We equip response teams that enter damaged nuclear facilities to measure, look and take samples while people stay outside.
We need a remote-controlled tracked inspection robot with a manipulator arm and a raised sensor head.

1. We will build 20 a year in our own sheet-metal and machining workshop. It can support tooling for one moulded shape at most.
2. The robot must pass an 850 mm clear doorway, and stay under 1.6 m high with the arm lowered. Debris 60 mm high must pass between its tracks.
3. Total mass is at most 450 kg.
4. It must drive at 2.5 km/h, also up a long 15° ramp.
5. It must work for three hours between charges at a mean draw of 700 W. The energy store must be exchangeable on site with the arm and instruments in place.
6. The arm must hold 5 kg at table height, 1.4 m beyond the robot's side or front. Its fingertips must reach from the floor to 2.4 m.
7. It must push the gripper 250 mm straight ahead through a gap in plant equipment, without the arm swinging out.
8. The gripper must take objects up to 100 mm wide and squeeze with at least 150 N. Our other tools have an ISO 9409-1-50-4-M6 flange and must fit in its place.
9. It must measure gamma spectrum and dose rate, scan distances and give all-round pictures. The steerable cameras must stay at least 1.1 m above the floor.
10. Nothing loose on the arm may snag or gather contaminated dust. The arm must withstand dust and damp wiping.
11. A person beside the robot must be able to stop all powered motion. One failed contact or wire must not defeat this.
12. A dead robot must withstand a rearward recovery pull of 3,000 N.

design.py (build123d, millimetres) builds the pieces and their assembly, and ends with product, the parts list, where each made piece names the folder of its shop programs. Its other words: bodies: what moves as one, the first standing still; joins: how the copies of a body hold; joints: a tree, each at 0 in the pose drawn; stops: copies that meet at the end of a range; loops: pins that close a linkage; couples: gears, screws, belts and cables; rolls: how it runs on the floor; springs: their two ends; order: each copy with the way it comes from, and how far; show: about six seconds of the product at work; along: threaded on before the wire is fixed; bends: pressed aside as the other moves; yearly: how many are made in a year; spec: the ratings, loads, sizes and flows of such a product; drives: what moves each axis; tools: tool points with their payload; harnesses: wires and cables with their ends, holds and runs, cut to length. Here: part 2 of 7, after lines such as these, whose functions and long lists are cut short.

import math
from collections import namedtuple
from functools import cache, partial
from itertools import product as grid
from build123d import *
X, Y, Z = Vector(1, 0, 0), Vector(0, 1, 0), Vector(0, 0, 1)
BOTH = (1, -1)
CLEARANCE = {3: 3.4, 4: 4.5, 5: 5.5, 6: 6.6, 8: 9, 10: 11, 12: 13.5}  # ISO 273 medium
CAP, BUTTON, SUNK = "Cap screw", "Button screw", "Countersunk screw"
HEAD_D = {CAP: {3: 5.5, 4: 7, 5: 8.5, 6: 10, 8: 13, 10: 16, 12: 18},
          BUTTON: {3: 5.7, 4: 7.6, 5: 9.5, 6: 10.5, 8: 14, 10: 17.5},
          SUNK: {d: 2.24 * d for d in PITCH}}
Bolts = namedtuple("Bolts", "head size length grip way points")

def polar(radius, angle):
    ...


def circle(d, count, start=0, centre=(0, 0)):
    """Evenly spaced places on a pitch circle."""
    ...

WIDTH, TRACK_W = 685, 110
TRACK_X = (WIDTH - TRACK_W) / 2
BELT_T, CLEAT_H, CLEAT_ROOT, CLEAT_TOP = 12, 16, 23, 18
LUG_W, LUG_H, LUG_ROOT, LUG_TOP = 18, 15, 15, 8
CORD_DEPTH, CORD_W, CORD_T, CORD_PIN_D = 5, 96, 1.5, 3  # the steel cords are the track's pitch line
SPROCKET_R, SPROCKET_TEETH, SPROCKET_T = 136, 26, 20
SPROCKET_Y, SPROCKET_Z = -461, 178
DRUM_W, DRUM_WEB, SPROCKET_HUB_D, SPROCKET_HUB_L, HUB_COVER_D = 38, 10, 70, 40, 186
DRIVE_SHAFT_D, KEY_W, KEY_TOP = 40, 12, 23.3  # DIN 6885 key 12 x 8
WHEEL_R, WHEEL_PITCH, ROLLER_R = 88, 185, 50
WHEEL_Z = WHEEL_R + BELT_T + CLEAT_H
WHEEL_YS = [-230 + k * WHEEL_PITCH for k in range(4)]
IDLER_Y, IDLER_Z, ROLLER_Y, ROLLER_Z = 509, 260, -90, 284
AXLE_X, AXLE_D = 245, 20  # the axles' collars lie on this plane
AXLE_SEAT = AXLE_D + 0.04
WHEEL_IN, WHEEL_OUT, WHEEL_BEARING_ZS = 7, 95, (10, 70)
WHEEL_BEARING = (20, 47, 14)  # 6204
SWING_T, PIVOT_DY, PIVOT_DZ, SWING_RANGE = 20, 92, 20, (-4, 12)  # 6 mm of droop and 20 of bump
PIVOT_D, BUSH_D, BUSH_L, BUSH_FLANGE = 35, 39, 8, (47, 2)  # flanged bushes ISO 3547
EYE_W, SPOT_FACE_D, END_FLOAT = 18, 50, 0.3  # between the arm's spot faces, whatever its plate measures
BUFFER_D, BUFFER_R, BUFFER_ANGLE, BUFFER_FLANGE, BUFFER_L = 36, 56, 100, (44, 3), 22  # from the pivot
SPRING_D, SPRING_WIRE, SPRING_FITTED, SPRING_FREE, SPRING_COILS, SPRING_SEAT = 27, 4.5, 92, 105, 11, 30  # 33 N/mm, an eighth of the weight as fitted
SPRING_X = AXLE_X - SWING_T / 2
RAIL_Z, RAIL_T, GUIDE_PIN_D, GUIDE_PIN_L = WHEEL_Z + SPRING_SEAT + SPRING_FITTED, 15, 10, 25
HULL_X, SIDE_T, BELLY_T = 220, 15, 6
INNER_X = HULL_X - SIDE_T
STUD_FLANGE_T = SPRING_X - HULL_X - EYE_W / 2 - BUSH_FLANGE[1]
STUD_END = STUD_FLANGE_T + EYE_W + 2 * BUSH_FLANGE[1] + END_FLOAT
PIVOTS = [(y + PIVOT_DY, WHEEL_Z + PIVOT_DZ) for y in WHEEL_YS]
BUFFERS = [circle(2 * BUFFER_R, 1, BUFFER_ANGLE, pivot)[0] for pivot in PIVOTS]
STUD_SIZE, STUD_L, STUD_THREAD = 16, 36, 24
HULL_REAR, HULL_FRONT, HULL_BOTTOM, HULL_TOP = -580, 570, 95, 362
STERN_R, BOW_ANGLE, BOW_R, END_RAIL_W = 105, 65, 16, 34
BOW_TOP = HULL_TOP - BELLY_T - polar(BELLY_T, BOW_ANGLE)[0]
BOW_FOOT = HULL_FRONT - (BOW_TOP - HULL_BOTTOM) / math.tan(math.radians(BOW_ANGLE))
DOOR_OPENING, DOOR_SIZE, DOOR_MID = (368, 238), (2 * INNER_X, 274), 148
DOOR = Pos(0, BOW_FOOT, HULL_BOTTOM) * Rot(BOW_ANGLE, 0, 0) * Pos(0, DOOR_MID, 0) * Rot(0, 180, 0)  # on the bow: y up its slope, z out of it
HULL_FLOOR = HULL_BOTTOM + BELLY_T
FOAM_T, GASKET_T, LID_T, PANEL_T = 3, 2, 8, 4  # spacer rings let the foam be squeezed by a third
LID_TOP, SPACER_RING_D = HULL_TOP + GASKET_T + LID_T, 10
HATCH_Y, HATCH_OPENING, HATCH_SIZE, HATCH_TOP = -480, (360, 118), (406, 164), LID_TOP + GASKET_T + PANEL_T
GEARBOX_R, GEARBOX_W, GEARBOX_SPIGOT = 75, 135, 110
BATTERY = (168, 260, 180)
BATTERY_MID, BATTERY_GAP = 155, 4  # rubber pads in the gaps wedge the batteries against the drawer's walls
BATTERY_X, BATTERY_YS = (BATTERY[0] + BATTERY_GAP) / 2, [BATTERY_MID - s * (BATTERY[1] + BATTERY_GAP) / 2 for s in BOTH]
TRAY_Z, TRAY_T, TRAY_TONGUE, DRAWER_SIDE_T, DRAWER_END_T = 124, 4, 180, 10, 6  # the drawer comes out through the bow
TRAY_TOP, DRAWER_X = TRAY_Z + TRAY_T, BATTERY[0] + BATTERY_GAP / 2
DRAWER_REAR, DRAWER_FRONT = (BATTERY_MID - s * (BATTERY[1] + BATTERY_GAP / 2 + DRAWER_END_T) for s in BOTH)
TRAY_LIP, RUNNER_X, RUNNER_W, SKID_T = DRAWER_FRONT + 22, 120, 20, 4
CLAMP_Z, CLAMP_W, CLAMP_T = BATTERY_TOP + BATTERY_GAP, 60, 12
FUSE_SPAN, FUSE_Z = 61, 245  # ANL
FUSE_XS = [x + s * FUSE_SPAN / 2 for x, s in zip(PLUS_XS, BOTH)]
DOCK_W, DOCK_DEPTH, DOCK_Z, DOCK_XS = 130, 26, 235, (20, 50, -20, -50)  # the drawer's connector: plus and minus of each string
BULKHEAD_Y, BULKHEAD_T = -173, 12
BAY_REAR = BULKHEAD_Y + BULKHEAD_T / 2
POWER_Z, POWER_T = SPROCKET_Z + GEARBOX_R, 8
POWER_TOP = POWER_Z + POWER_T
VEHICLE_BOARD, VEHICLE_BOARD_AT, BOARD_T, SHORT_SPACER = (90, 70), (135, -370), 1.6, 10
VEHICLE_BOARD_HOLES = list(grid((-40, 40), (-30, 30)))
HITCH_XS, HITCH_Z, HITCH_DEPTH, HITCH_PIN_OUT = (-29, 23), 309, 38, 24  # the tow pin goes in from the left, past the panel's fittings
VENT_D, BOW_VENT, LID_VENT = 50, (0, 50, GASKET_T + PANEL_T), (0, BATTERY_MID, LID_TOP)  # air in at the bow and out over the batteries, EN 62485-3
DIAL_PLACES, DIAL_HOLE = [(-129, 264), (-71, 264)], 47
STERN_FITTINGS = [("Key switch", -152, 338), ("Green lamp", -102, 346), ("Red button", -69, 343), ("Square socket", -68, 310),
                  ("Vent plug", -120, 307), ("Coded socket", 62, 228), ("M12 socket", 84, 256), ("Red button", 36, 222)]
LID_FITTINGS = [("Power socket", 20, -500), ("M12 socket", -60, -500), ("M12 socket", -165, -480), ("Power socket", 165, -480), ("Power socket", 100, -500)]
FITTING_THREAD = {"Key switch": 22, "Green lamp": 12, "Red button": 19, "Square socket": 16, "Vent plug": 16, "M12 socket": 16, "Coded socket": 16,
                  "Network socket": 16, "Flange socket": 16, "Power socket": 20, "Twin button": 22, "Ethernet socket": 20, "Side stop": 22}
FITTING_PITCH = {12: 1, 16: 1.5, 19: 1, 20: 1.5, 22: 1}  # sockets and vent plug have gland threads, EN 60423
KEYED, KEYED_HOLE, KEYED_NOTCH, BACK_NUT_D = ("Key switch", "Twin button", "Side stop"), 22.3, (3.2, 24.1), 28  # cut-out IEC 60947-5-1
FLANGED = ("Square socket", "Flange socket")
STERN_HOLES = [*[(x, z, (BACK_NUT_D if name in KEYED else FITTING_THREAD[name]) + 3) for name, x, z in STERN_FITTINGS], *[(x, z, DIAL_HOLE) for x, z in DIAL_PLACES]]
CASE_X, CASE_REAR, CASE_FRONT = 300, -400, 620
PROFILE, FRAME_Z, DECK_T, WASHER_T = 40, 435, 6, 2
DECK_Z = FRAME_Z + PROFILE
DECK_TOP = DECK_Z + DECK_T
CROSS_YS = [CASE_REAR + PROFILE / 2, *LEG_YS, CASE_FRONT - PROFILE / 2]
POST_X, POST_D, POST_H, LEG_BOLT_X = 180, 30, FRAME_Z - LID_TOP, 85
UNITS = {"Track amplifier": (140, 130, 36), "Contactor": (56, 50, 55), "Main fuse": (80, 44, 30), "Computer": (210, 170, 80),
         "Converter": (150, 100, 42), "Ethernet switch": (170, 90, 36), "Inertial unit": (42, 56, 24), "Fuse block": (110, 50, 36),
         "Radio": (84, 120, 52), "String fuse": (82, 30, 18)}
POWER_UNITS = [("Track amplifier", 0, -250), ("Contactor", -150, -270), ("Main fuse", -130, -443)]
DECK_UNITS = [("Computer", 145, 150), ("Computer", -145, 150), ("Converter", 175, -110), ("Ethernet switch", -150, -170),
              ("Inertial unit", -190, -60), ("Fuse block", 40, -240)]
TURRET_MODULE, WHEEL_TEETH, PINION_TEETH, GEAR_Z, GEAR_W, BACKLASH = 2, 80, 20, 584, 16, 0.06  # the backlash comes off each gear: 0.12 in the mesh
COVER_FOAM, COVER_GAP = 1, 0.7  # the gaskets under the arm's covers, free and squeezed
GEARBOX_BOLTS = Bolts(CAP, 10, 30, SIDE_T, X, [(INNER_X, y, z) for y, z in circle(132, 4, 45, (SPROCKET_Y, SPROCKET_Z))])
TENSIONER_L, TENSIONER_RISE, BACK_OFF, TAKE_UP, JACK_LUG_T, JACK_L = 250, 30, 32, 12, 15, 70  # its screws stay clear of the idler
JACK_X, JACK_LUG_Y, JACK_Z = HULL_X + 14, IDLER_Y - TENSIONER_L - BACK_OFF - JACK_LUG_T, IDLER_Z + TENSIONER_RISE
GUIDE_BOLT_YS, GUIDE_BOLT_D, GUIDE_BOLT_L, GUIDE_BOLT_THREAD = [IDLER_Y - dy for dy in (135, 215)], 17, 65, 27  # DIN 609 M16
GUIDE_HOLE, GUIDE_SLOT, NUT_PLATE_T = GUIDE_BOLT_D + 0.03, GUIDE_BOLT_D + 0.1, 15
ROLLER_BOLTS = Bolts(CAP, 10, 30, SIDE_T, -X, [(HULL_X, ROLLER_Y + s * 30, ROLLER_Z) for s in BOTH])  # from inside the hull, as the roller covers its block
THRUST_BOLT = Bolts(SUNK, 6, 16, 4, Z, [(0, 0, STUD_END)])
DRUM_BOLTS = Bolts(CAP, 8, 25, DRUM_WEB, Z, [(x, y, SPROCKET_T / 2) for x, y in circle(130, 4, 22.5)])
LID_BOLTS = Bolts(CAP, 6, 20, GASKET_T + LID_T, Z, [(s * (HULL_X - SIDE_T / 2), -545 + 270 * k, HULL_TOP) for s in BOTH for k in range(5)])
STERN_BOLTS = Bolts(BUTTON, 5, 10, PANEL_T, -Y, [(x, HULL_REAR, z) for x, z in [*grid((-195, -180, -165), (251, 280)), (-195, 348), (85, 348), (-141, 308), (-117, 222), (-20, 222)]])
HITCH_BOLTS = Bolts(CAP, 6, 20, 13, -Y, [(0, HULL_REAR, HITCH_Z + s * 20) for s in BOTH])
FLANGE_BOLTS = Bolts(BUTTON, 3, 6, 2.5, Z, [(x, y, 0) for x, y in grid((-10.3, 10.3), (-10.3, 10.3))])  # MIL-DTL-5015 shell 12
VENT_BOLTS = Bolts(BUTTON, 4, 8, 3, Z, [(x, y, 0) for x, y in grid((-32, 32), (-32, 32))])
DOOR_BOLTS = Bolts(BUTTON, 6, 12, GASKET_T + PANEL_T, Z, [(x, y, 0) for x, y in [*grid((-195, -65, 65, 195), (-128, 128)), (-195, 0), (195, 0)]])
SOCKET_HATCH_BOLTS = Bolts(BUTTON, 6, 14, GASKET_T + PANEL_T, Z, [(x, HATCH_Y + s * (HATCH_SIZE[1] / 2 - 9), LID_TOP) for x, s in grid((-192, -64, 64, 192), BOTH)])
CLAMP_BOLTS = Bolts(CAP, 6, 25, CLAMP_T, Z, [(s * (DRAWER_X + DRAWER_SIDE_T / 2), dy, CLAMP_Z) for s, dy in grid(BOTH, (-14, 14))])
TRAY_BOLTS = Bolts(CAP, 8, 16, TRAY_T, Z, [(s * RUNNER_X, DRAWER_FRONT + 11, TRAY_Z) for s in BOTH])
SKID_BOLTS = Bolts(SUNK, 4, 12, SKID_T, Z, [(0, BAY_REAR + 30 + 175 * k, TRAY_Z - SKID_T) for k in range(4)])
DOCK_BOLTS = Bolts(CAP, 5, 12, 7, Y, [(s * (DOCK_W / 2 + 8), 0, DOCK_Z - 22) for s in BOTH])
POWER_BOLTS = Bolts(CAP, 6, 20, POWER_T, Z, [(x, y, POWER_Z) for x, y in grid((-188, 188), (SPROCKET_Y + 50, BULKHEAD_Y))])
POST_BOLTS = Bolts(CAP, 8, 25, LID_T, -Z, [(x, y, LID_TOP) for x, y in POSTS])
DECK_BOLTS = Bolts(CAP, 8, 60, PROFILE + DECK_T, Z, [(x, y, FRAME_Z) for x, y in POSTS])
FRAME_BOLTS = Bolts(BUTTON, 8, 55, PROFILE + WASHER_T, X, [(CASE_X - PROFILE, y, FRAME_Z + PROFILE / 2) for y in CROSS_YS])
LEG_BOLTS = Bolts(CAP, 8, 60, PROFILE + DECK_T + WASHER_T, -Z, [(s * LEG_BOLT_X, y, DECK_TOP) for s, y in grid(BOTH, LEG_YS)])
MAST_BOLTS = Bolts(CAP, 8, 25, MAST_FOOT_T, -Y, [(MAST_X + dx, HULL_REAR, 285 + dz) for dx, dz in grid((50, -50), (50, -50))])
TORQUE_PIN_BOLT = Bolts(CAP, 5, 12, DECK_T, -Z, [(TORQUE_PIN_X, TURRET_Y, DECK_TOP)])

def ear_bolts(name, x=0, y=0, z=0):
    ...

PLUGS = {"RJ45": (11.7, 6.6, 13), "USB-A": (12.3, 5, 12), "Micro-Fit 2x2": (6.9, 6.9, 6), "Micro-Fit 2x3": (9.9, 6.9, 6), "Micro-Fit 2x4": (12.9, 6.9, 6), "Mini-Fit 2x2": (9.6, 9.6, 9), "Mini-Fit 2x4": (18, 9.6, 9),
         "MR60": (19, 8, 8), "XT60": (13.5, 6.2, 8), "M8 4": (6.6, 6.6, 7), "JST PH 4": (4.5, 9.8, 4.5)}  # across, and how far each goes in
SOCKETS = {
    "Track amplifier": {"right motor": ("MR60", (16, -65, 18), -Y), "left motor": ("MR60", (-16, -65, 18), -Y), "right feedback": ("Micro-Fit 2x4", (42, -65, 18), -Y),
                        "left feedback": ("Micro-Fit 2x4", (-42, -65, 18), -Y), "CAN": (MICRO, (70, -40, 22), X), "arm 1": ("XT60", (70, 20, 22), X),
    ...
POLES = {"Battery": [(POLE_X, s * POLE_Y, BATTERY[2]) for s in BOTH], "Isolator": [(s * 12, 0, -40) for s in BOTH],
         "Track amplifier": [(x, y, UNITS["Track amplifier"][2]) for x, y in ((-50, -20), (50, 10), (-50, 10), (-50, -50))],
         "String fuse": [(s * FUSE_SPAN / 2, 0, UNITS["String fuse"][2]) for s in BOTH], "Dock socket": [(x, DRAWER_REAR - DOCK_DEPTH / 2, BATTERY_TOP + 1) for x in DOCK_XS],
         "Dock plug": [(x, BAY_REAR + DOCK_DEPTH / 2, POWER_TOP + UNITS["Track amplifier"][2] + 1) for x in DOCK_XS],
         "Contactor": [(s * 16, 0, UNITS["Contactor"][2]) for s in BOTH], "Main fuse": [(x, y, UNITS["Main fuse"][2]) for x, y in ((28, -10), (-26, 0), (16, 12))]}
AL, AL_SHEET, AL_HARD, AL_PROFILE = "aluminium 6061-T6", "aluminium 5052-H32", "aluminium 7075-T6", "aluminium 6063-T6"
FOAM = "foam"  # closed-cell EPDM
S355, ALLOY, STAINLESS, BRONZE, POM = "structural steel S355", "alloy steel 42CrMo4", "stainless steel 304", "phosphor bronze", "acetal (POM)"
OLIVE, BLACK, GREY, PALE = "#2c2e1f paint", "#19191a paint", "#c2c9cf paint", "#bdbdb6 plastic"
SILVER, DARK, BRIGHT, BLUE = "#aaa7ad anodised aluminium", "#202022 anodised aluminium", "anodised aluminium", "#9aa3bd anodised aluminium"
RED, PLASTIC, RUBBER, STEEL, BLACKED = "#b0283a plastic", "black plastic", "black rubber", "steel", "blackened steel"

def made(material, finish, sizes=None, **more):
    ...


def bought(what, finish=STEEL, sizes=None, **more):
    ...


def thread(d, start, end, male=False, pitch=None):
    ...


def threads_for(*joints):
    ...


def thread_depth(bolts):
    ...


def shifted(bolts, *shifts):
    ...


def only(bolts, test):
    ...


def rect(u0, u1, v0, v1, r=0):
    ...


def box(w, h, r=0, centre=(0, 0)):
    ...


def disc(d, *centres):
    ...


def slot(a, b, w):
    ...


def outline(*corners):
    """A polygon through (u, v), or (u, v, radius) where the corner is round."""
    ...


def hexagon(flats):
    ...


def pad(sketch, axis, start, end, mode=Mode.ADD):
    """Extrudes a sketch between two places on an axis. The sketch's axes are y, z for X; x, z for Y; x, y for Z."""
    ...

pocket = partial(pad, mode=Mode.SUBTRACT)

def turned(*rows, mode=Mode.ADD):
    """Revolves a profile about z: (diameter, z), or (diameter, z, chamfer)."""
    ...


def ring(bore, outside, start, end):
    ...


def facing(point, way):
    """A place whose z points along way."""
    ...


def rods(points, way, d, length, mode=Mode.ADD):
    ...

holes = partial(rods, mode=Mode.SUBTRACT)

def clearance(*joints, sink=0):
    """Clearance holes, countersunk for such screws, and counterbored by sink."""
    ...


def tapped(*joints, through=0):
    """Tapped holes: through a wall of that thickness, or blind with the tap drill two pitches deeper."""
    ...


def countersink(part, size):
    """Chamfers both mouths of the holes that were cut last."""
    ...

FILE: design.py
def cover_gasket(land, bolts):
    """Foam on the land that a cover's screws go into."""
    axis = Vector(*map(abs, bolts.way))
    face = Vector(bolts.points[0]).dot(axis)
    with BuildPart() as part:
        pad(land, axis, face, face + COVER_FOAM * bolts.way.dot(axis))
        clearance(bolts)
    return part.part


def keyed_notch(u, v, play=0):
    wide, overall = KEYED_NOTCH
    return slot((u, v), (u, v + overall - (KEYED_HOLE + wide) / 2), wide - play)


def fitting_holes(fittings, axis, start, end):
    """Keyed cut-outs for the switches, four tapped holes round each square flange; the round fittings are screwed in."""
    for name, u, v in fittings:
        if name in KEYED:
            pocket(disc(KEYED_HOLE, (u, v)) + keyed_notch(u, v), axis, start, end)
        elif name in FLANGED:
            pocket(disc(FITTING_THREAD[name] + 0.5, (u, v)) + disc(FLANGE_BOLTS.size, *[(u + x, v + y) for x, y, _ in FLANGE_BOLTS.points]), axis, start, end)
        else:
            pocket(disc(FITTING_THREAD[name], (u, v)), axis, start, end)


def sockets(name):
    for plug, point, way in SOCKETS.get(name, {}).values():
        wide, high, deep = PLUGS[plug]
        with Locations(facing(point, way)):
            Cylinder(wide / 2 + 0.1, 2 * deep, mode=Mode.SUBTRACT) if plug == "M8 4" else Box(wide + 0.2, high + 0.2, 2 * deep, mode=Mode.SUBTRACT)


def spur_gear(teeth):
    """Involute teeth of 20 degrees, with one on +x."""
    pitch_r, angle = TURRET_MODULE * teeth / 2, math.radians(20)
    base, tip, root = pitch_r * math.cos(angle), pitch_r + TURRET_MODULE, pitch_r - 1.25 * TURRET_MODULE

    def flank(r, middle, side):
        roll = math.acos(min(base / r, 1))
        half = (math.pi * TURRET_MODULE / 2 - BACKLASH) / (2 * pitch_r) + math.tan(angle) - angle - math.tan(roll) + roll
        return polar(r, middle + side * math.degrees(half))

    low, step = max(base, root), 360 / teeth
    with BuildSketch() as sketch:
        with BuildLine():
            for middle in (k * step for k in range(teeth)):
                for side in BOTH:
                    ThreePointArc(*[flank(r, middle, side) for r in (low, (low + tip) / 2, tip)])
                    if low > root:
                        Line(flank(root, middle, side), flank(low, middle, side))
                Line(flank(tip, middle, -1), flank(tip, middle, 1))
                Line(flank(root, middle, 1), flank(root, middle + step, -1))
        make_face()
    return sketch.sketch


# ================================================================ standard parts
@cache
def make_screw(head, d, length):
    top, across = {CAP: d, BUTTON: 0.55 * d, SUNK: 0}[head], HEAD_D[head][d]
    heads = {CAP: [(d, 0), (across, 0), (across, top, d / 10)],
             BUTTON: [(d, 0), (across, 0), (across, 0.15 * top), (0.85 * across, 0.55 * top), (0.5 * across, top)],
             SUNK: [(d, (d - across) / 2), (across, 0)]}
    with BuildPart() as part:
        turned((0, -length), (d, -length, d / 10), *heads[head], (0, top))
        pocket(outline(*circle(d * (0.92 if head == CAP else 0.72), 6)), Z, top, top - 0.4 * d)
    return part.part


def nut(d, flats, height):
    with BuildPart() as part:
        pad(hexagon(flats), Z, 0, height)
        pocket(disc(d), Z, 0, height)
    return part.part


@bought("ISO4032 M8", "zinc steel")
def make_mast_nut():
    return nut(8, 13, 6.8)


def bearing_ring(sizes, inner):
    bore, outside, width = sizes
    split = bore + 0.32 * (outside - bore)
    with BuildPart() as part:
        ring(bore, split, 0, width) if inner else ring(split + 0.2, outside, 0, width)
    return part.part


def plain_ring(bore, outside, start, end):
    with BuildPart() as part:
        ring(bore, outside, start, end)
    return part.part


def circlip(groove, outside, thickness):
    with BuildPart() as part:
        ring(groove, outside, 0, thickness)
        pocket(rect(0, outside, -1.5, 1.5), Z, 0, thickness)
    return part.part


def spacer(length):
    with BuildPart() as part:
        pad(outline(*circle(6.35, 6, 30)), Z, 0, length)
        pad(disc(3), Z, 0, -6)
        pocket(disc(3), Z, length, length - 6)
    return part.part


def spacer_threads(length):
    return [thread(3, (0, 0, 0), (0, 0, -6), male=True), thread(3, (0, 0, length), (0, 0, length - 6))]


@bought("hexagon spacer M3 x 10, male and female", "brass", grams=2, threads=spacer_threads(SHORT_SPACER))
def make_short_spacer():
    return spacer(SHORT_SPACER)


@bought("adhesive cable tie mount 10 x 10, PA6", PLASTIC, grams=0.5)
def make_tie_mount():
    with BuildPart() as part:
        pad(box(10, 10, 1), Z, 0, 1)
        pad(box(4, 8), Z, 1, 3.5)
        pocket(box(4, 4), Z, 1, 2.5)
    return part.part


# ================================================================ hull
def hull_profile(inset=0):
    """The hull from the side: round stern, flat belly, sloping bow. An inset profile is the room in it, open at the top."""
    rear, bottom, (across, down) = HULL_REAR + inset, HULL_BOTTOM + inset, polar(inset, BOW_ANGLE - 90)
    bow = [(HULL_FRONT - across, BOW_TOP - down)] if inset else []
    return outline((rear, HULL_TOP), (rear, bottom, STERN_R - inset), (BOW_FOOT - inset * math.tan(math.radians(BOW_ANGLE / 2)), bottom, BOW_R - inset),
                   *bow, (HULL_FRONT, BOW_TOP), (HULL_FRONT, HULL_TOP))


@made(AL_SHEET, OLIVE)
def make_hull_side():
    with BuildPart() as part:
        pad(hull_profile(), X, INNER_X, HULL_X)
        pocket(disc(GEARBOX_SPIGOT + 0.6, (SPROCKET_Y, SPROCKET_Z)), X, INNER_X, HULL_X)
        pocket(disc(STUD_SIZE + 0.5, *PIVOTS, *BUFFERS), X, INNER_X, HULL_X)
        pocket(disc(GUIDE_HOLE, *[(y, JACK_Z) for y in GUIDE_BOLT_YS]), X, INNER_X, HULL_X)
        clearance(GEARBOX_BOLTS, ROLLER_BOLTS)
        tapped(*[only(b, lambda p: p.X > INNER_X) for b in (LID_BOLTS, MAST_BOLTS)])
    return part.part


@made(AL_SHEET, OLIVE)
def make_belly():
    with BuildPart() as part:
        pad(hull_profile(), X, -INNER_X, INNER_X)
        pocket(hull_profile(BELLY_T), X, -INNER_X, INNER_X)
        for x, z, d in STERN_HOLES:
            pocket(disc(d, (x, z)), Y, HULL_REAR, HULL_REAR + BELLY_T)
        extrude(DOOR * (box(*DOOR_OPENING, 3) + disc(DOOR_BOLTS.size, *DOOR_BOLTS.points)), amount=-BELLY_T, mode=Mode.SUBTRACT)  # M6
        tapped(STERN_BOLTS, shifted(HITCH_BOLTS, *[X * x for x in HITCH_XS]), through=BELLY_T)
        holes(only(MAST_BOLTS, lambda p: p.X < INNER_X).points, Y, CLEARANCE[8], BELLY_T)
    return part.part


@made(AL_SHEET, OLIVE)
def make_bulkhead():  # the drawer's tongue goes under it
    half = [(TRAY_TONGUE / 2 + 0.3, TRAY_TOP + 0.4), (TRAY_TONGUE / 2 + 0.3, HULL_FLOOR), (INNER_X - 12, HULL_FLOOR), (INNER_X, HULL_FLOOR + 12), (INNER_X, POWER_Z)]
    with BuildPart() as part:
        pad(outline(*half, *[(-x, z) for x, z in half[::-1]]), Y, BAY_REAR - BULKHEAD_T, BAY_REAR)
        for s in BOTH:
            pocket(box(90, 100, 14, (s * 150, 178)), Y, BAY_REAR - BULKHEAD_T, BAY_REAR)
        tapped(only(POWER_BOLTS, lambda p: p.Y == BULKHEAD_Y))
        tapped(shifted(DOCK_BOLTS, Y * BAY_REAR), through=BULKHEAD_T)
    return part.part


@made(AL_SHEET, OLIVE)
def make_spring_rail():
    with BuildPart() as part:
        pad(rect(HULL_X, AXLE_X + 4, WHEEL_YS[0] - 20, WHEEL_YS[-1] + 20), Z, RAIL_Z, RAIL_Z + RAIL_T)
        pocket(disc(GUIDE_PIN_D, *[(SPRING_X, y) for y in WHEEL_YS]), Z, RAIL_Z, RAIL_Z + RAIL_T)
    return part.part


@made(AL_SHEET, OLIVE)
def make_jack_lug():
    with BuildPart() as part:
        pad(box(2 * (JACK_X - HULL_X), 32), Y, 0, JACK_LUG_T)
        pocket(disc(10), Y, 0, JACK_LUG_T)  # M10
    return part.part


@made(AL_SHEET, OLIVE)
def make_stern_rail():  # stiffens the stern against the pull on the hitch, and a second one the bow over its door; welded from below
    with BuildPart() as part:
        pad(rect(-INNER_X, INNER_X, HULL_REAR + BELLY_T, HULL_REAR + BELLY_T + END_RAIL_W), Z, HULL_TOP - BELLY_T, HULL_TOP)
    return part.part


@made(FOAM, RUBBER)
def make_lid_gasket():
    with BuildPart() as part:
        pad(rect(-HULL_X, HULL_X, HULL_REAR, HULL_FRONT, 2), Z, HULL_TOP, HULL_TOP + FOAM_T)
        pocket(rect(2 - INNER_X, INNER_X - 2, HULL_REAR + 12, HULL_FRONT - 12, 4), Z, HULL_TOP, HULL_TOP + FOAM_T)
        holes(LID_BOLTS.points, Z, SPACER_RING_D, FOAM_T)
    return part.part


@bought("spacer ring 6.4 x 10 x 2, stainless", "stainless steel", grams=0.7)
def make_spacer_ring():
    return plain_ring(6.4, SPACER_RING_D, 0, GASKET_T)


@made(AL_SHEET, OLIVE)
def make_hull_lid():
    with BuildPart() as part:
        pad(rect(-HULL_X, HULL_X, HULL_REAR, HULL_FRONT, 4), Z, LID_TOP - LID_T, LID_TOP)
        clearance(LID_BOLTS, POST_BOLTS)
        pocket(box(*HATCH_OPENING, 10, (0, HATCH_Y)), Z, LID_TOP - LID_T, LID_TOP)
        holes([LID_VENT], -Z, VENT_D, LID_T)
        tapped(SOCKET_HATCH_BOLTS, shifted(VENT_BOLTS, Vector(LID_VENT)), through=LID_T)
    return part.part


@bought("hooded filter vent IP55 with gasket, 19 cm2 free", PLASTIC, grams=45)
def make_battery_vent():
    with BuildPart() as part:
        pad(box(76, 76, 6), Z, 0, VENT_BOLTS.grip)
        turned((0, 0), (VENT_D + 6, 0), (VENT_D + 6, 24), (VENT_D + 24, 24), (VENT_D + 24, 12), (VENT_D + 28, 12), (VENT_D + 28, 27, 2), (0, 27))
        pocket(disc(VENT_D), Z, 0, 24)
        with Locations((0, 0, 16)), PolarLocations(VENT_D / 2, 6):
            Box(10, 20, 16, mode=Mode.SUBTRACT)
        clearance(VENT_BOLTS)
    return part.part


@made(FOAM, RUBBER)
def make_hatch_gasket():
    with BuildPart() as part:
        pad(box(*HATCH_SIZE, 6, (0, HATCH_Y)), Z, LID_TOP, LID_TOP + FOAM_T)
        pocket(box(*HATCH_OPENING, 10, (0, HATCH_Y)), Z, LID_TOP, LID_TOP + FOAM_T)
        holes(SOCKET_HATCH_BOLTS.points, Z, SPACER_RING_D, FOAM_T)
    return part.part


@made(AL_SHEET, OLIVE)
def make_socket_hatch():  # behind the case: the way to the main fuse, the isolators and the vehicle board's plugs
    with BuildPart() as part:
        pad(box(*HATCH_SIZE, 6, (0, HATCH_Y)), Z, HATCH_TOP - PANEL_T, HATCH_TOP)
        clearance(SOCKET_HATCH_BOLTS)
        fitting_holes(LID_FITTINGS, Z, HATCH_TOP - PANEL_T, HATCH_TOP)
    return part.part


@made(AL_SHEET, OLIVE)
def make_stern_panel():
    with BuildPart() as part:
        pad(rect(-INNER_X, 98, 206, HULL_TOP - 2, 4), Y, HULL_REAR - PANEL_T, HULL_REAR)
        fitting_holes(STERN_FITTINGS, Y, HULL_REAR - PANEL_T, HULL_REAR)
        pocket(disc(22.5, *DIAL_PLACES), Y, HULL_REAR - PANEL_T, HULL_REAR)  # IEC 60947-5-1 cut-out
        clearance(STERN_BOLTS, shifted(HITCH_BOLTS, *[X * x for x in HITCH_XS]))
    return part.part


@made(AL, OLIVE)
def make_hitch_block():
    with BuildPart() as part:
        pad(box(30, 72, 4, (0, HITCH_Z)), Y, HULL_REAR - PANEL_T - HITCH_DEPTH, HULL_REAR - PANEL_T)
        clearance(HITCH_BOLTS, sink=HITCH_DEPTH)
        pocket(disc(10.5, (HULL_REAR - PANEL_T - HITCH_PIN_OUT, HITCH_Z)), X, -15, 15)  # for the tow pin
    return part.part


@made(FOAM, RUBBER)
def make_door_gasket():
    with BuildPart() as part:
        pad(box(*DOOR_SIZE, 6) - box(*DOOR_OPENING, 3), Z, 0, FOAM_T)
        holes(DOOR_BOLTS.points, Z, SPACER_RING_D, FOAM_T)
    return part.part


@made(AL_SHEET, OLIVE)
def make_battery_door():  # the way to the string fuses and the battery drawer
    with BuildPart() as part:
        pad(box(*DOOR_SIZE, 6), Z, GASKET_T, GASKET_T + PANEL_T)
        clearance(DOOR_BOLTS)
        holes([BOW_VENT], -Z, VENT_D, PANEL_T)
        tapped(shifted(VENT_BOLTS, Vector(BOW_VENT)), through=PANEL_T)
    return part.part


@made(AL_SHEET, OLIVE)
def make_drawer_runner():  # its raised end takes the drawer's screw
    bed = TRAY_Z - SKID_T
    with BuildPart() as part:
        pad(outline((BAY_REAR + 10, HULL_FLOOR), (TRAY_LIP - 8, HULL_FLOOR), (TRAY_LIP, HULL_FLOOR + 8), (TRAY_LIP, TRAY_Z, 2), (DRAWER_FRONT - 10, TRAY_Z),
                    (DRAWER_FRONT - 10, bed), (BAY_REAR + 10, bed)), X, -RUNNER_W / 2, RUNNER_W / 2)
        tapped(SKID_BOLTS, shifted(only(TRAY_BOLTS, lambda p: p.X > 0), -X * RUNNER_X))
    return part.part


@made(POM, "white plastic")
def make_drawer_skid():
    with BuildPart() as part:
        pad(rect(-RUNNER_W / 2, RUNNER_W / 2, BAY_REAR + 10, DRAWER_FRONT - 12, 2), Z, TRAY_Z - SKID_T, TRAY_Z)
        clearance(SKID_BOLTS)
    return part.part


@made(AL_SHEET, OLIVE)
def make_battery_tray():  # the drawer's floor; its tapered tongue centres it before the connector meets
    side, tongue, notch = DRAWER_X + DRAWER_SIDE_T, TRAY_TONGUE / 2, BAY_REAR - BULKHEAD_T
    half = [(tongue - 12, notch - 30, 4), (tongue, notch - 8, 4), (tongue, DRAWER_REAR, 6), (side, DRAWER_REAR), (side, TRAY_LIP)]
    with BuildPart() as part:
        pad(outline(*half, *[(-x, *rest) for x, *rest in half[::-1]]), Z, TRAY_Z, TRAY_TOP)
        clearance(TRAY_BOLTS)
    return part.part


@made(AL_SHEET, OLIVE)
def make_drawer_side():  # a post for each clamp, and an eye to pull it by
    rail = TRAY_TOP + 60
    posts = [corner for y in BATTERY_YS[::-1] for corner in ((y + 24, rail, 8), (y + 24, CLAMP_Z), (y - 24, CLAMP_Z), (y - 24, rail, 8))]
    with BuildPart() as part:
        pad(outline((DRAWER_REAR, TRAY_TOP), (TRAY_LIP, TRAY_TOP), (TRAY_LIP + 28, rail, 6), *posts, (DRAWER_REAR, rail)), X, DRAWER_X, DRAWER_X + DRAWER_SIDE_T)
        windows = [box(150, 28, 10, (BATTERY_MID + k * 176, TRAY_TOP + 30)) for k in (-1, 0, 1)] + [slot((y, rail + 14), (y, CLAMP_Z - 36), 22) for y in BATTERY_YS]
        pocket(disc(22, (TRAY_LIP - 4, rail - 21)) + windows, X, DRAWER_X, DRAWER_X + DRAWER_SIDE_T)
        tapped(shifted(only(CLAMP_BOLTS, lambda p: p.X > 0), *[Y * y for y in BATTERY_YS]))
    return part.part


@made(AL_SHEET, OLIVE)
def make_drawer_end():  # the front one carries the string fuses, the rear one the connector
    half = [(DRAWER_X, TRAY_TOP), (DRAWER_X, TRAY_TOP + 60), (DRAWER_X - 15, FUSE_Z + 18, 6)]
    with BuildPart() as part:
        pad(outline(*half, *[(-x, *rest) for x, *rest in half[::-1]]), Y, -DRAWER_END_T, 0)
        for s in BOTH:
            pocket(box(120, 46, 10, (s * BATTERY_X, TRAY_TOP + 45)), Y, -DRAWER_END_T, 0)
        fuses = [(x, 0, FUSE_Z) for middle in FUSE_XS for x, _, _ in ear_bolts("String fuse", middle).points]
        tapped(DOCK_BOLTS, ear_bolts("String fuse")._replace(way=Y, points=fuses), through=DRAWER_END_T)
    return part.part


@made(AL_SHEET, "aluminium")
def make_battery_clamp():  # across two batteries; it presses each down with about twice its weight
    with BuildPart() as part:
        pad(box(2 * (DRAWER_X + DRAWER_SIDE_T + 1), CLAMP_W, 4), Z, CLAMP_Z, CLAMP_Z + CLAMP_T)
        clearance(CLAMP_BOLTS)
    return part.part


@made("rubber EPDM", RUBBER)
def make_battery_pad():  # 60 Shore A
    with BuildPart() as part:
        pad(box(40, 40, 4), Z, 0, BATTERY_GAP + 1)
    return part.part


@made(AL_SHEET, "aluminium")
def make_power_plate():
    with BuildPart() as part:
        pad(rect(6 - INNER_X, INNER_X - 6, SPROCKET_Y - 4, BAY_REAR, 4), Z, POWER_Z, POWER_TOP)
        pocket(box(124, 90, 12, (0, -405)), Z, POWER_Z, POWER_TOP)  # the motor cables' way
        clearance(POWER_BOLTS)
        tapped(*[ear_bolts(*unit, POWER_TOP) for unit in POWER_UNITS], through=POWER_T)
        pocket(disc(3, *[(VEHICLE_BOARD_AT[0] + x, VEHICLE_BOARD_AT[1] + y) for x, y in VEHICLE_BOARD_HOLES]), Z, POWER_Z, POWER_TOP)  # M3
    return part.part


@made("FR4", "green plastic")
def make_vehicle_board():
    with BuildPart() as part:
        pad(box(*VEHICLE_BOARD, 3), Z, 0, BOARD_T)
        pocket(disc(3.2, *VEHICLE_BOARD_HOLES), Z, 0, BOARD_T)
    return part.part


def poles(points, way=Z):
    """M6 terminals: a post, room for the ring lugs, and the screw's head."""
    rods(points, way, 14, 3)
    rods(points, way, 6, 7)
    rods([Vector(p) + way * 7 for p in points], way, 10, 4)


POLE_BOLTS = Bolts(CAP, 6, 10, 2, Z, [(x, y, z + 3) for x, y, z in POLES["Battery"]])  # each on a ring lug


@bought("lead gel battery 12 V 65 Ah", "#55585c plastic", grams=22000, threads=threads_for(POLE_BOLTS))
def make_battery():
    with BuildPart() as part:
        pad(box(*BATTERY[:2], 6), Z, 0, BATTERY[2])
        rods(POLES["Battery"], Z, 14, 3)
        tapped(POLE_BOLTS)
    return part.part


@bought("strip fuse ANL 80 A, 32 V, ignition protected, in a holder with two M6 studs", PLASTIC, grams=110)
def make_string_fuse():
    with BuildPart() as part:
        unit_case("String fuse")
        poles(POLES["String fuse"])
        pad(box(36, 22, 4), Z, UNITS["String fuse"][2], UNITS["String fuse"][2] + 9)
    return part.part


DOCK = "drawer connector, 4 poles 100 A 48 V, touch-proof floating contacts, M6 studs"


def dock_half(name, face, way):
    """A half of the drawer's connector on its wall, with its studs on top."""
    pad(rect(-DOCK_W / 2, DOCK_W / 2, DOCK_Z - 30, POLES[name][0][2], 3), Y, face, face + way * DOCK_DEPTH)
    pad(box(DOCK_W + 30, 16, 3, (0, DOCK_Z - 22)), Y, face, face + way * DOCK_BOLTS.grip)
    clearance(shifted(DOCK_BOLTS._replace(way=way * Y), Y * face))
    poles(POLES[name])


@bought(f"pin half of a {DOCK}", PLASTIC, grams=260)
def make_dock_plug():  # on the bulkhead
    with BuildPart() as part:
        dock_half("Dock plug", BAY_REAR, 1)
        rods([(x, BAY_REAR + DOCK_DEPTH, DOCK_Z) for x in DOCK_XS], Y, 8, 17)
    return part.part


@bought(f"socket half of a {DOCK}", PLASTIC, grams=280)
def make_dock_socket():  # on the drawer
    with BuildPart() as part:
        dock_half("Dock socket", DRAWER_REAR, -1)
        holes([(x, DRAWER_REAR - DOCK_DEPTH, DOCK_Z) for x in DOCK_XS], Y, 8, 18)
    return part.part


def unit_case(name, fins=0):
    """The case of a bought unit, with its two ears."""
    length, depth, height = UNITS[name]
    pad(box(length, depth, 3), Z, 0, height)
    pad(box(length + 26, depth - 8, 3), Z, 0, 3)
    clearance(ear_bolts(name))
    sockets(name)
    for k in range(fins):
        pocket(box(length / fins / 2, depth, centre=(length * ((k + 0.5) / fins - 0.5), 0)), Z, height - 8, height)


@bought("dual track amplifier 24 V 2 x 60 A, CAN, with brake outputs, two arm outputs fused at 15 A, and a safe-off input that cuts them all", DARK, grams=900)
def make_track_amplifier():
    with BuildPart() as part:
        unit_case("Track amplifier")
        poles(POLES["Track amplifier"])
    return part.part


@bought("sealed contactor 100 A, coil 24 V 6 W", PLASTIC, grams=400)
def make_contactor():
    with BuildPart() as part:
        unit_case("Contactor")
        poles(POLES["Contactor"])
    return part.part


@bought("power distributor 24 V with main fuse 80 A, fuses 15 A for payload and charging, control fuse 3 A", PLASTIC, grams=120)
def make_main_fuse():
    with BuildPart() as part:
        unit_case("Main fuse")
        poles(POLES["Main fuse"])
    return part.part


# ================================================================ panel fittings: z = 0 on the panel's face
def fitting(what, name, finish, grams):
    d = FITTING_THREAD[name]
    return bought(what, finish, grams=grams, threads=[thread(d, (0, 0, 0), (0, 0, -10), male=True, pitch=FITTING_PITCH[d])])

def fitting_body(name, *rows):
    d = FITTING_THREAD[name]
    turned((0, -22), (d - 2, -22), (d - 2, -10), (d, -10), (d, 0), *rows, (0, rows[-1][1]))
    if name in KEYED:
        pad(keyed_notch(0, 0, play=0.3), Z, 1 - PANEL_T, 0)


@bought("slotted back nut M22 x 1 of a 22 mm switch", "nickel", grams=7, threads=[thread(22, (0, 0, 0), (0, 0, 6), pitch=1)])
def make_back_nut():
    with BuildPart() as part:
        ring(22, BACK_NUT_D, 0, 6)
        pocket(box(BACK_NUT_D, 3), Z, 4.5, 6)
    return part.part


@fitting("key switch 22 mm, 24 V 3 A", "Key switch", "chrome", 45)
def make_key_switch():
    with BuildPart() as part:
        fitting_body("Key switch", (32, 0), (32, 4, 1), (18, 4), (18, 9, 1))
        pocket(box(2, 10), Z, 4, 9)
    return part.part


@fitting("indicator lamp 24 V 20 mA, green", "Green lamp", "#20e060 plastic", 12)
def make_green_lamp():
    with BuildPart() as part:
        fitting_body("Green lamp", (20, 0), (20, 9, 4))
    return part.part


@fitting("push button 19 mm with sealing cap, 24 V 2 A", "Red button", "#6a2c20 plastic", 18)
def make_red_button():
    with BuildPart() as part:
        fitting_body("Red button", (26, 0), (26, 5, 1), (18, 5), (18, 12, 2))
    return part.part


@bought("charging socket 24 V 16 A, square flange with gasket", "aluminium", grams=35)
def make_square_socket():
    with BuildPart() as part:
        fitting_body("Square socket", (18, 0), (18, 9), (13, 9), (13, 4))
        pad(box(28, 28, 2), Z, 0, FLANGE_BOLTS.grip)
        clearance(FLANGE_BOLTS)
    return part.part


@bought("M12 panel socket, A-coded, 4 A, square flange with gasket", "nickel", grams=28)
def make_flange_socket():
    with BuildPart() as part:
        fitting_body("Flange socket", (18, 0), (18, 4, 1), (12, 4), (12, 12))
        pad(box(28, 28, 2), Z, 0, FLANGE_BOLTS.grip)
        clearance(FLANGE_BOLTS)
    return part.part


@fitting("pressure vent plug M16 x 1.5", "Vent plug", PLASTIC, 8)
def make_vent_plug():
    with BuildPart() as part:
        fitting_body("Vent plug", (26, 0), (26, 8, 2))
    return part.part


@fitting("M12 panel socket, A-coded, 4 A", "M12 socket", "nickel", 16)
def make_m12_socket():
    with BuildPart() as part:
        fitting_body("M12 socket", (20, 0), (20, 4, 1), (12, 4), (12, 12))
    return part.part


@fitting("M12 panel socket, B-coded, 4 A", "Coded socket", "nickel", 16)
def make_coded_socket():  # for the mast key, whose plug must not fit the stop button's socket
    with BuildPart() as part:
        fitting_body("Coded socket", (20, 0), (20, 4, 1), (12, 4), (12, 12))
    return part.part


@fitting("M12 panel socket, 8 pins, X-coded, Cat6", "Network socket", "nickel", 18)
def make_network_socket():
    with BuildPart() as part:
        fitting_body("Network socket", (20, 0), (20, 4, 1), (12, 4), (12, 12))
    return part.part


@fitting("M12 power panel socket, 16 A", "Power socket", "nickel", 40)
def make_power_socket():
    with BuildPart() as part:
        fitting_body("Power socket", (28, 0), (28, 4, 1), (18, 4), (18, 12))
    return part.part


@fitting("RJ45 panel coupler, Cat6", "Ethernet socket", PLASTIC, 22)
def make_ethernet_socket():
    with BuildPart() as part:
        fitting_body("Ethernet socket", (30, 0), (30, 4, 1), (24, 4), (24, 12))
        sockets("Ethernet socket")
    return part.part


@fitting("twin push button on and off, 24 V 3 A", "Twin button", "#8fa598 plastic", 50)
def make_twin_button():
    with BuildPart() as part:
        fitting_body("Twin button", (26, 0), (26, 13, 2))
        pad(slot((0, -13), (0, 13), 29), Z, 0, 8)
        pad(disc(17, (0, 17), (0, -17)), Z, 8, 12)
    return part.part


@fitting("emergency stop button 22 mm on a yellow collar, two contacts, 24 V 3 A", "Side stop", "#c02034 plastic", 80)
def make_side_stop():  # for a person on the left, who can't reach the mast's
    with BuildPart() as part:
        fitting_body("Side stop", (60, 0), (60, 2), (30, 2), (30, 15), (40, 15), (40, 32, 4))
    return part.part


@bought("rotary isolator switch 24 V 100 A", PLASTIC, grams=150, threads=[thread(22, (0, 0, -PANEL_T), (0, 0, 5), male=True, pitch=1)])
def make_isolator():
    with BuildPart() as part:
        turned((0, -40), (44, -40), (44, -PANEL_T), (22, -PANEL_T), (22, 5), (0, 5))
        pad(box(7, 19, 2), Z, 5, 20)
        poles(POLES["Isolator"], -Z)
    return part.part


@bought("dial nut M22 x 1 of the isolator", "white plastic", grams=8, threads=[thread(22, (0, 0, 0), (0, 0, 4), pitch=1)])
def make_dial():
    return plain_ring(22, 38, 0, 4)


# ================================================================ running gear: round pieces have z pointing outward
BELT_WHEELS = [(SPROCKET_Y, SPROCKET_Z, SPROCKET_R), (WHEEL_YS[0], WHEEL_Z, WHEEL_R), (WHEEL_YS[-1], WHEEL_Z, WHEEL_R),
               (IDLER_Y, IDLER_Z, WHEEL_R), (ROLLER_Y, ROLLER_Z, ROLLER_R)]


def belt_line(out=0):
    """The track's inner face round its wheels, or a line that far outside it, from the sprocket's rearmost point downward."""
    def on(wheel, angle):
        return Vector(wheel[:2]) + Vector(polar(wheel[2] + out, angle))

    pairs, angle = list(zip(BELT_WHEELS, BELT_WHEELS[1:] + BELT_WHEELS[:1])), -180
    edges = []
    for a, b in pairs:
        leave = math.degrees(math.atan2(b[1] - a[1], b[0] - a[0]) - math.acos((a[2] - b[2]) / math.dist(a[:2], b[:2])))
        leave = angle + (leave - angle) % 360
        edges += [Edge.make_three_point_arc(on(a, angle), on(a, (angle + leave) / 2), on(a, leave)), Edge.make_line(on(a, leave), on(b, leave))]
        angle = leave
    return Wire(edges + [Edge.make_three_point_arc(*[on(BELT_WHEELS[0], a) for a in (angle, (angle + 180) / 2, 180)])])


@bought("endless ply of brassed steel cords 1.2 mm in rubber, 96 wide, 60 kN", RUBBER, grams=900)
def make_cord_ply():
    with BuildPart() as part:
        pad(Face(belt_line(CORD_DEPTH + CORD_T / 2), [belt_line(CORD_DEPTH - CORD_T / 2)]), X, -CORD_W / 2, CORD_W / 2)
    return part.part


def moulded_track():
    """Along its cords the lugs have the sprocket's pitch. Pins in the mould hold the ply by its edges, and leave their holes."""
    line = belt_line(CORD_DEPTH)
    count = round(line.length * SPROCKET_TEETH / (2 * math.pi * (SPROCKET_R + CORD_DEPTH)))
    stations = [Location(line @ (k / count), math.degrees(math.atan2((line % (k / count)).Y, (line % (k / count)).X))) for k in range(count)]
    tread = -BELT_T - CLEAT_H
    with BuildPart() as part:
        with BuildSketch(Plane.YZ):
            add(Face(belt_line(BELT_T), [belt_line()]))
            with Locations(*stations), Locations((0, CORD_DEPTH)):
                Polygon((-CLEAT_TOP / 2, tread), (CLEAT_TOP / 2, tread), (CLEAT_ROOT / 2, 1 - BELT_T), (-CLEAT_ROOT / 2, 1 - BELT_T), align=None)
        extrude(amount=TRACK_W / 2, both=True)
        with BuildSketch(Plane.YZ):
            with Locations(*stations), Locations((0, CORD_DEPTH)):
                Polygon((-LUG_ROOT / 2, -1), (LUG_ROOT / 2, -1), (LUG_TOP / 2, LUG_H), (-LUG_TOP / 2, LUG_H), align=None)
        extrude(amount=LUG_W / 2, both=True)
        for s in BOTH:
            holes([(s * CORD_W / 2, p.position.X, p.position.Y) for p in stations[::2]], s * X, CORD_PIN_D, (TRACK_W - CORD_W) / 2)
    return part.part


@made("rubber NR", "#24231f rubber")
def make_track():
    with BuildPart() as part:
        add(moulded_track())
        add(make_cord_ply(), mode=Mode.SUBTRACT)
    return part.part


def grooved_wheel(radius):
    seat, width = WHEEL_BEARING[1] - 0.15, WHEEL_BEARING[2]  # a press fit in acetal
    near, far, floor = TRACK_X - AXLE_X - LUG_W / 2 - 2, TRACK_X - AXLE_X + LUG_W / 2 + 2, 2 * (radius - LUG_H - 2)
    with BuildPart() as part:
        turned((seat, WHEEL_IN, 1), (2 * radius, WHEEL_IN, 3), (2 * radius, near), (floor, near), (floor, far), (2 * radius, far),
               (2 * radius, WHEEL_OUT, 3), (seat, WHEEL_OUT, 0.5), (seat, WHEEL_BEARING_ZS[1]), (40, WHEEL_BEARING_ZS[1]),
               (40, WHEEL_BEARING_ZS[0] + width), (seat, WHEEL_BEARING_ZS[0] + width))
    return part.part


@made(POM, PALE)
def make_road_wheel():
    return grooved_wheel(WHEEL_R)


@made(POM, PALE)
def make_return_roller():
    return grooved_wheel(ROLLER_R)


@bought("end cap seal 47 x 6, NBR", PALE, grams=12)
def make_wheel_cap():
    with BuildPart() as part:
        turned((0, -6), (WHEEL_BEARING[1], -6, 0.5), (WHEEL_BEARING[1], 0), (0, 0))
    return part.part


@bought("BEARING 6204")
def make_wheel_bearing_inner():
    return bearing_ring(WHEEL_BEARING, True)


@bought("BEARING 6204")
def make_wheel_bearing_outer():
    return bearing_ring(WHEEL_BEARING, False)


@bought("circlip DIN 471 20 x 1.2", BLACKED, grams=1)
def make_axle_circlip():
    return circlip(19, 25, 1.2)


def circlip_end(groove):
    """The end of an axle or stud, with its groove DIN 471."""
    return [(AXLE_D, groove), (19, groove), (19, groove + 1.3), (AXLE_D, groove + 1.3), (AXLE_D, groove + 4, 0.8), (0, groove + 4)]


@made(ALLOY, "zinc steel")
def make_axle():
    collar = WHEEL_BEARING_ZS[0]
    with BuildPart() as part:
        turned((0, -SWING_T), (AXLE_SEAT, -SWING_T, 1), (AXLE_SEAT, 0), (26, 0), (26, collar), (AXLE_D, collar), *circlip_end(WHEEL_BEARING_ZS[1] + WHEEL_BEARING[2]))
    return part.part


SPIGOT_BOLT = Bolts(CAP, 10, 10, 0, Z, [(0, 0, SPRING_SEAT)])


@made(S355, BLACK)
def make_swing_arm():  # origin on the axle; the ends of its slot meet the rubber buffer
    pivot, half = (PIVOT_DY, PIVOT_DZ), SWING_T / 2
    droop, bump = (Vector(pivot) + Vector(polar(BUFFER_R, BUFFER_ANGLE + angle)) for angle in SWING_RANGE)
    ends = [tuple(end + s * (bump - droop).normalized())[:2] for end, s in zip((droop, bump), BOTH)]
    with BuildPart() as part:
        pad(outline((0, -18), (PIVOT_DY, 0), ends[0], (0, SPRING_SEAT - 10)), X, -half, half)
        pad(disc(46) + disc(62, pivot) + slot(*ends, BUFFER_D + 22), X, -half, half)
        pad(rect(-16, 32, 0, SPRING_SEAT, 2), X, -half, half)
        pocket(disc(AXLE_D) + slot(*ends, BUFFER_D + 2), X, -half, half)
        for s in BOTH:
            pocket(disc(SPOT_FACE_D, pivot), X, s * EYE_W / 2, s * half)
        pocket(disc(BUSH_D, pivot), X, -half, half)
        countersink(part, 0.8)
        tapped(SPIGOT_BOLT)
    return part.part


@bought("flanged dry bush ISO 3547 35 x 39 x 10, PTFE on bronze", "bronze", grams=23)
def make_pivot_bush():  # z = 0 under its flange
    (outside, flange), bore = BUSH_FLANGE, PIVOT_D + 0.04
    with BuildPart() as part:
        turned((bore, flange, 0.5), (outside, flange), (outside, 0), (BUSH_D, 0), (BUSH_D, -BUSH_L, 0.6), (bore, -BUSH_L))
    return part.part


def stud_shank():
    """The end of a stud that goes through the hull side, with its thread and relief."""
    relief = STUD_THREAD - STUD_L - 1
    return [(0, -STUD_L), (STUD_SIZE, -STUD_L, 1.3), (STUD_SIZE, relief), (STUD_SIZE - 3, relief), (STUD_SIZE - 3, relief + 4), (STUD_SIZE, relief + 4), (STUD_SIZE, 0)]


def stud_blank():
    with BuildPart() as part:
        turned(*stud_shank(), (56, 0), (56, STUD_FLANGE_T, 0.5), (PIVOT_D, STUD_FLANGE_T), (PIVOT_D, STUD_END, 0.8), (0, STUD_END))
    return part.part


STUD_THREADS = [thread(STUD_SIZE, (0, 0, -STUD_L), (0, 0, STUD_THREAD - STUD_L), male=True)]


@made("stainless steel 420", "stainless steel", threads=STUD_THREADS)
def make_pivot_stud():  # its flange takes the wheel's overhang into the hull side
    with BuildPart() as part:
        add(stud_blank())
        tapped(THRUST_BOLT)
    return part.part


@made(STAINLESS, "stainless steel")
def make_thrust_cover():
    with BuildPart() as part:
        pad(disc(BUSH_FLANGE[0]), Z, STUD_END, STUD_END + THRUST_BOLT.grip)
        clearance(THRUST_BOLT)
    return part.part


@made("steel C45", "zinc steel", threads=STUD_THREADS)
def make_buffer_stud():  # the bump and droop stop, bolted through the hull side: 4.7 kN with 2 g on one pair of wheels
    flange, seat = BUFFER_FLANGE
    groove = seat + BUFFER_L
    with BuildPart() as part:
        turned(*stud_shank(), (flange, 0), (flange, seat, 0.5), (AXLE_D, seat), *circlip_end(groove))
    return part.part


@bought("rubber buffer bush 20 x 36 x 22 on a steel sleeve, 80 Shore A", RUBBER, grams=36)
def make_swing_buffer():
    return plain_ring(AXLE_D + 0.1, BUFFER_D, BUFFER_FLANGE[1], BUFFER_FLANGE[1] + BUFFER_L)


@bought("ISO7089 M16", "zinc steel")
def make_pivot_washer():
    return plain_ring(17, 30, 0, 3)


@bought("ISO4032 M16", "zinc steel")
def make_pivot_nut():
    return nut(STUD_SIZE, 24, 14.8)


@made("spring steel", BLACK)
def make_wheel_spring():
    return plain_ring(SPRING_D - 2 * SPRING_WIRE, SPRING_D, 0, SPRING_FITTED)


@made("stainless steel 303", "stainless steel")
def make_spring_guide():
    with BuildPart() as part:
        turned((0, -GUIDE_PIN_L), (13, -GUIDE_PIN_L, 1), (17, -8), (17, 0), (GUIDE_PIN_D + 0.03, 0), (GUIDE_PIN_D + 0.03, RAIL_T - 1, 0.5), (0, RAIL_T - 1))
    return part.part


@made(S355, BLACK)
def make_tensioner():  # origin on the idler's axle; cranked over the spring rail
    half, top, under = (AXLE_X - HULL_X) / 2, TENSIONER_RISE + 21, TENSIONER_RISE - 21
    with BuildPart() as part:
        pad(outline((24, -21, 5), (24, 21, 5), (-30, 21, 20), (-75, top, 20), (-TENSIONER_L, top, 5), (-TENSIONER_L, under, 5), (-88, under, 20), (-43, -21, 20)), X, -half, half)
        pocket(disc(AXLE_D), X, -half, half)
        for y in GUIDE_BOLT_YS:
            pocket(slot((y - IDLER_Y - TAKE_UP, TENSIONER_RISE), (y - IDLER_Y + BACK_OFF, TENSIONER_RISE), GUIDE_SLOT), X, -half, half)
    return part.part


@bought(f"fitted bolt DIN 609 M16 x {GUIDE_BOLT_L}, 8.8", "zinc steel", grams=140,
        threads=[thread(STUD_SIZE, (0, 0, -GUIDE_BOLT_L), (0, 0, GUIDE_BOLT_THREAD - GUIDE_BOLT_L), male=True)])
def make_tensioner_bolt():  # its ground shank sits in the hull's reamed hole and guides the tensioner's slot
    shank = GUIDE_BOLT_THREAD - GUIDE_BOLT_L
    with BuildPart() as part:
        turned((0, -GUIDE_BOLT_L), (STUD_SIZE, -GUIDE_BOLT_L, 1.3), (STUD_SIZE, shank), (GUIDE_BOLT_D, shank + 0.5), (GUIDE_BOLT_D, 0), (0, 0))
        pad(hexagon(24), Z, 0, 10)
    return part.part


@made(S355, "zinc steel")
def make_nut_plate():  # inside the hull, in sealant, so that the track is set from outside
    places = [(y, JACK_Z) for y in GUIDE_BOLT_YS]
    with BuildPart() as part:
        pad(slot(*places, 34), X, -NUT_PLATE_T / 2, NUT_PLATE_T / 2)
        pocket(disc(STUD_SIZE, *places), X, -NUT_PLATE_T / 2, NUT_PLATE_T / 2)  # M16
    return part.part


@bought(f"ISO4017 M10x{JACK_L}", "zinc steel")
def make_jack_screw():  # tensions the track
    with BuildPart() as part:
        turned((0, -JACK_L), (10, -JACK_L, 0.6), (10, 0), (0, 0))
        pad(hexagon(16), Z, 0, 6.4)
    return part.part


@bought("ISO4032 M10", "zinc steel")
def make_jack_nut():
    return nut(10, 16, 8.4)


@made(S355, BLACK)
def make_roller_block():
    half = (AXLE_X - HULL_X) / 2
    with BuildPart() as part:
        pad(box(92, 42, 5), X, -half, half)
        pocket(disc(AXLE_D), X, -half, half)
        pocket(disc(ROLLER_BOLTS.size, *[(y - ROLLER_Y, 0) for _, y, _ in ROLLER_BOLTS.points]), X, -half, half)  # M10
    return part.part


@made(S355, BLACK)
def make_sprocket():
    floor, rim = SPROCKET_R - LUG_H - 1.5, SPROCKET_R + 1
    with BuildPart() as part:
        with BuildSketch():
            Circle(SPROCKET_R)
            Circle(SPROCKET_HUB_D / 2 + 0.15, mode=Mode.SUBTRACT)
            with PolarLocations(85, 8):  # lightening holes, shut by the drums
                Circle(24, mode=Mode.SUBTRACT)
            with PolarLocations(0, SPROCKET_TEETH):
                Polygon((floor, -LUG_TOP / 2 - 2), (rim, -LUG_ROOT / 2 - 2), (rim, LUG_ROOT / 2 + 2), (floor, LUG_TOP / 2 + 2), align=None, mode=Mode.SUBTRACT)
        extrude(amount=SPROCKET_T / 2, both=True)
        tapped(DRUM_BOLTS._replace(points=[(x, s * y, z) for x, y, z in DRUM_BOLTS.points for s in BOTH]), through=SPROCKET_T)
    return part.part


@made(S355, BLACK)
def make_sprocket_hub():
    with BuildPart() as part:
        turned((DRIVE_SHAFT_D, -SPROCKET_HUB_L, 1), (SPROCKET_HUB_D, -SPROCKET_HUB_L, 1), (SPROCKET_HUB_D, SPROCKET_HUB_L, 1), (DRIVE_SHAFT_D, SPROCKET_HUB_L, 1))
        pocket(rect(0, KEY_TOP, -KEY_W / 2, KEY_W / 2), Z, -SPROCKET_HUB_L, SPROCKET_HUB_L)
    return part.part


@made(AL, DARK)
def make_sprocket_drum():
    face, d = SPROCKET_T / 2, 2 * SPROCKET_R
    with BuildPart() as part:
        turned((96, face), (d, face, 1), (d, face + DRUM_W, 2), (d - 20, face + DRUM_W, 1), (d - 20, face + DRUM_WEB), (96, face + DRUM_WEB))
        clearance(DRUM_BOLTS)
    return part.part


END_BOLT = Bolts(CAP, 12, 30, 6, Z, [(0, 0, SPROCKET_HUB_L - 1)])


@made(AL, "#bdbdb6 paint")
def make_hub_cover():
    back, face, seat = SPROCKET_HUB_L, TRACK_W / 2, SPROCKET_HUB_L + 5
    with BuildPart() as part:
        turned((CLEARANCE[12], back), (HUB_COVER_D, back, 1), (HUB_COVER_D, face, 3), (26, face, 1), (26, seat), (CLEARANCE[12], seat))
    return part.part


TRACK_MOTOR = "servo gearmotor 24 V 700 W, 105 N m at the output, helical bevel gearbox 50:1 on tapered rollers, spring brake, encoder"
MOTOR_X = INNER_X - 75
GEARBOX_FEET = [POWER_BOLTS._replace(way=s * Z, points=[(*POWER_BOLTS.points[2][:2], SPROCKET_Z + s * GEARBOX_R)]) for s in BOTH]


@bought(TRACK_MOTOR, "#3d4a57 paint", grams=18000, threads=threads_for(GEARBOX_BOLTS, *GEARBOX_FEET))
def make_track_gearmotor():
    front, axis = SPROCKET_Y + GEARBOX_R, (SPROCKET_Y, SPROCKET_Z)
    with BuildPart() as part:
        pad(disc(2 * GEARBOX_R, axis), X, INNER_X - GEARBOX_W, INNER_X)
        pad(rect(SPROCKET_Y, front, SPROCKET_Z - GEARBOX_R, SPROCKET_Z + GEARBOX_R), X, INNER_X - GEARBOX_W, INNER_X)
        pad(disc(GEARBOX_SPIGOT, axis), X, INNER_X, HULL_X + 4)
        pad(disc(124, (MOTOR_X, SPROCKET_Z)), Y, front, front + 155)
        pad(disc(108, (MOTOR_X, SPROCKET_Z)), Y, front + 155, front + 200)
        pocket(disc(50.2, axis), X, INNER_X - 100, HULL_X + 4)
        tapped(GEARBOX_BOLTS, *GEARBOX_FEET)
    return part.part


@bought(TRACK_MOTOR, grams=2500, threads=threads_for(END_BOLT))
def make_track_output_shaft():
    inner, end = INNER_X - 100 - TRACK_X + 0.2, SPROCKET_HUB_L - 1
    with BuildPart() as part:
        turned((0, inner), (50, inner), (50, -SPROCKET_HUB_L), (DRIVE_SHAFT_D, -SPROCKET_HUB_L), (DRIVE_SHAFT_D, end, 1), (0, end))
        pad(rect(0, KEY_TOP - 0.3, -KEY_W / 2, KEY_W / 2), Z, -32, 32)
        tapped(END_BOLT)
    return part.part


# ================================================================ payload case
def slot_profile():
    """Framing profile 40 x 40 with four slots of 10 and a core hole for M8."""
    half = [(21, 5), (16, 5), (16, 10), (13, 10), (8, 5)]
    with BuildSketch() as sketch:
        RectangleRounded(PROFILE, PROFILE, 3)
        Circle(3.4, mode=Mode.SUBTRACT)
        with PolarLocations(0, 4):
            Polygon(*half, *[(u, -v) for u, v in half[::-1]], align=None, mode=Mode.SUBTRACT)
    return sketch.sketch


@made(AL_PROFILE, BRIGHT)
def make_long_rail():
    with BuildPart() as part:
        pad(slot_profile(), Y, CASE_REAR, CASE_FRONT)
        pocket(disc(CLEARANCE[8], *[(y, 0) for y in CROSS_YS]), X, -PROFILE / 2, PROFILE / 2)
    return part.part


@made(AL_PROFILE, DARK)
def make_cross_rail():
    end = CASE_X - PROFILE
    with BuildPart() as part:
        pad(slot_profile(), X, -end, end)
        pocket(disc(CLEARANCE[8], *[(s * x, 0) for s, x in grid(BOTH, (POST_X, LEG_BOLT_X))]), Z, -PROFILE / 2, PROFILE / 2)
        for s in BOTH:
            holes([(s * end, 0, 0)], -s * X, 8, thread_depth(FRAME_BOLTS))  # M8
    return part.part


@bought("washer ISO 7093 8.4 x 24 x 2", "zinc steel", grams=6)
def make_rail_washer():  # bridges the profile's slot
    return plain_ring(8.4, 24, -WASHER_T, 0)


def post_blank():
    with BuildPart() as part:
        turned((0, 0), (POST_D, 0, 1), (POST_D, POST_H, 1), (0, POST_H))
    return part.part


@made(AL, BRIGHT)
def make_deck_post():
    with BuildPart() as part:
        add(post_blank())
        tapped(POST_BOLTS._replace(points=[(0, 0, 0)]), POST_BOLTS._replace(way=Z, points=[(0, 0, POST_H)]))
    return part.part


@made(AL_SHEET, GREY)
def make_deck_plate():
    with BuildPart() as part:
        pad(rect(-CASE_X, CASE_X, CASE_REAR, CASE_FRONT, 4), Z, DECK_Z, DECK_TOP)
        clearance(DECK_BOLTS, LEG_BOLTS, TORQUE_PIN_BOLT)
        tapped(*[ear_bolts(*unit, DECK_TOP) for unit in DECK_UNITS], through=DECK_T)
    return part.part
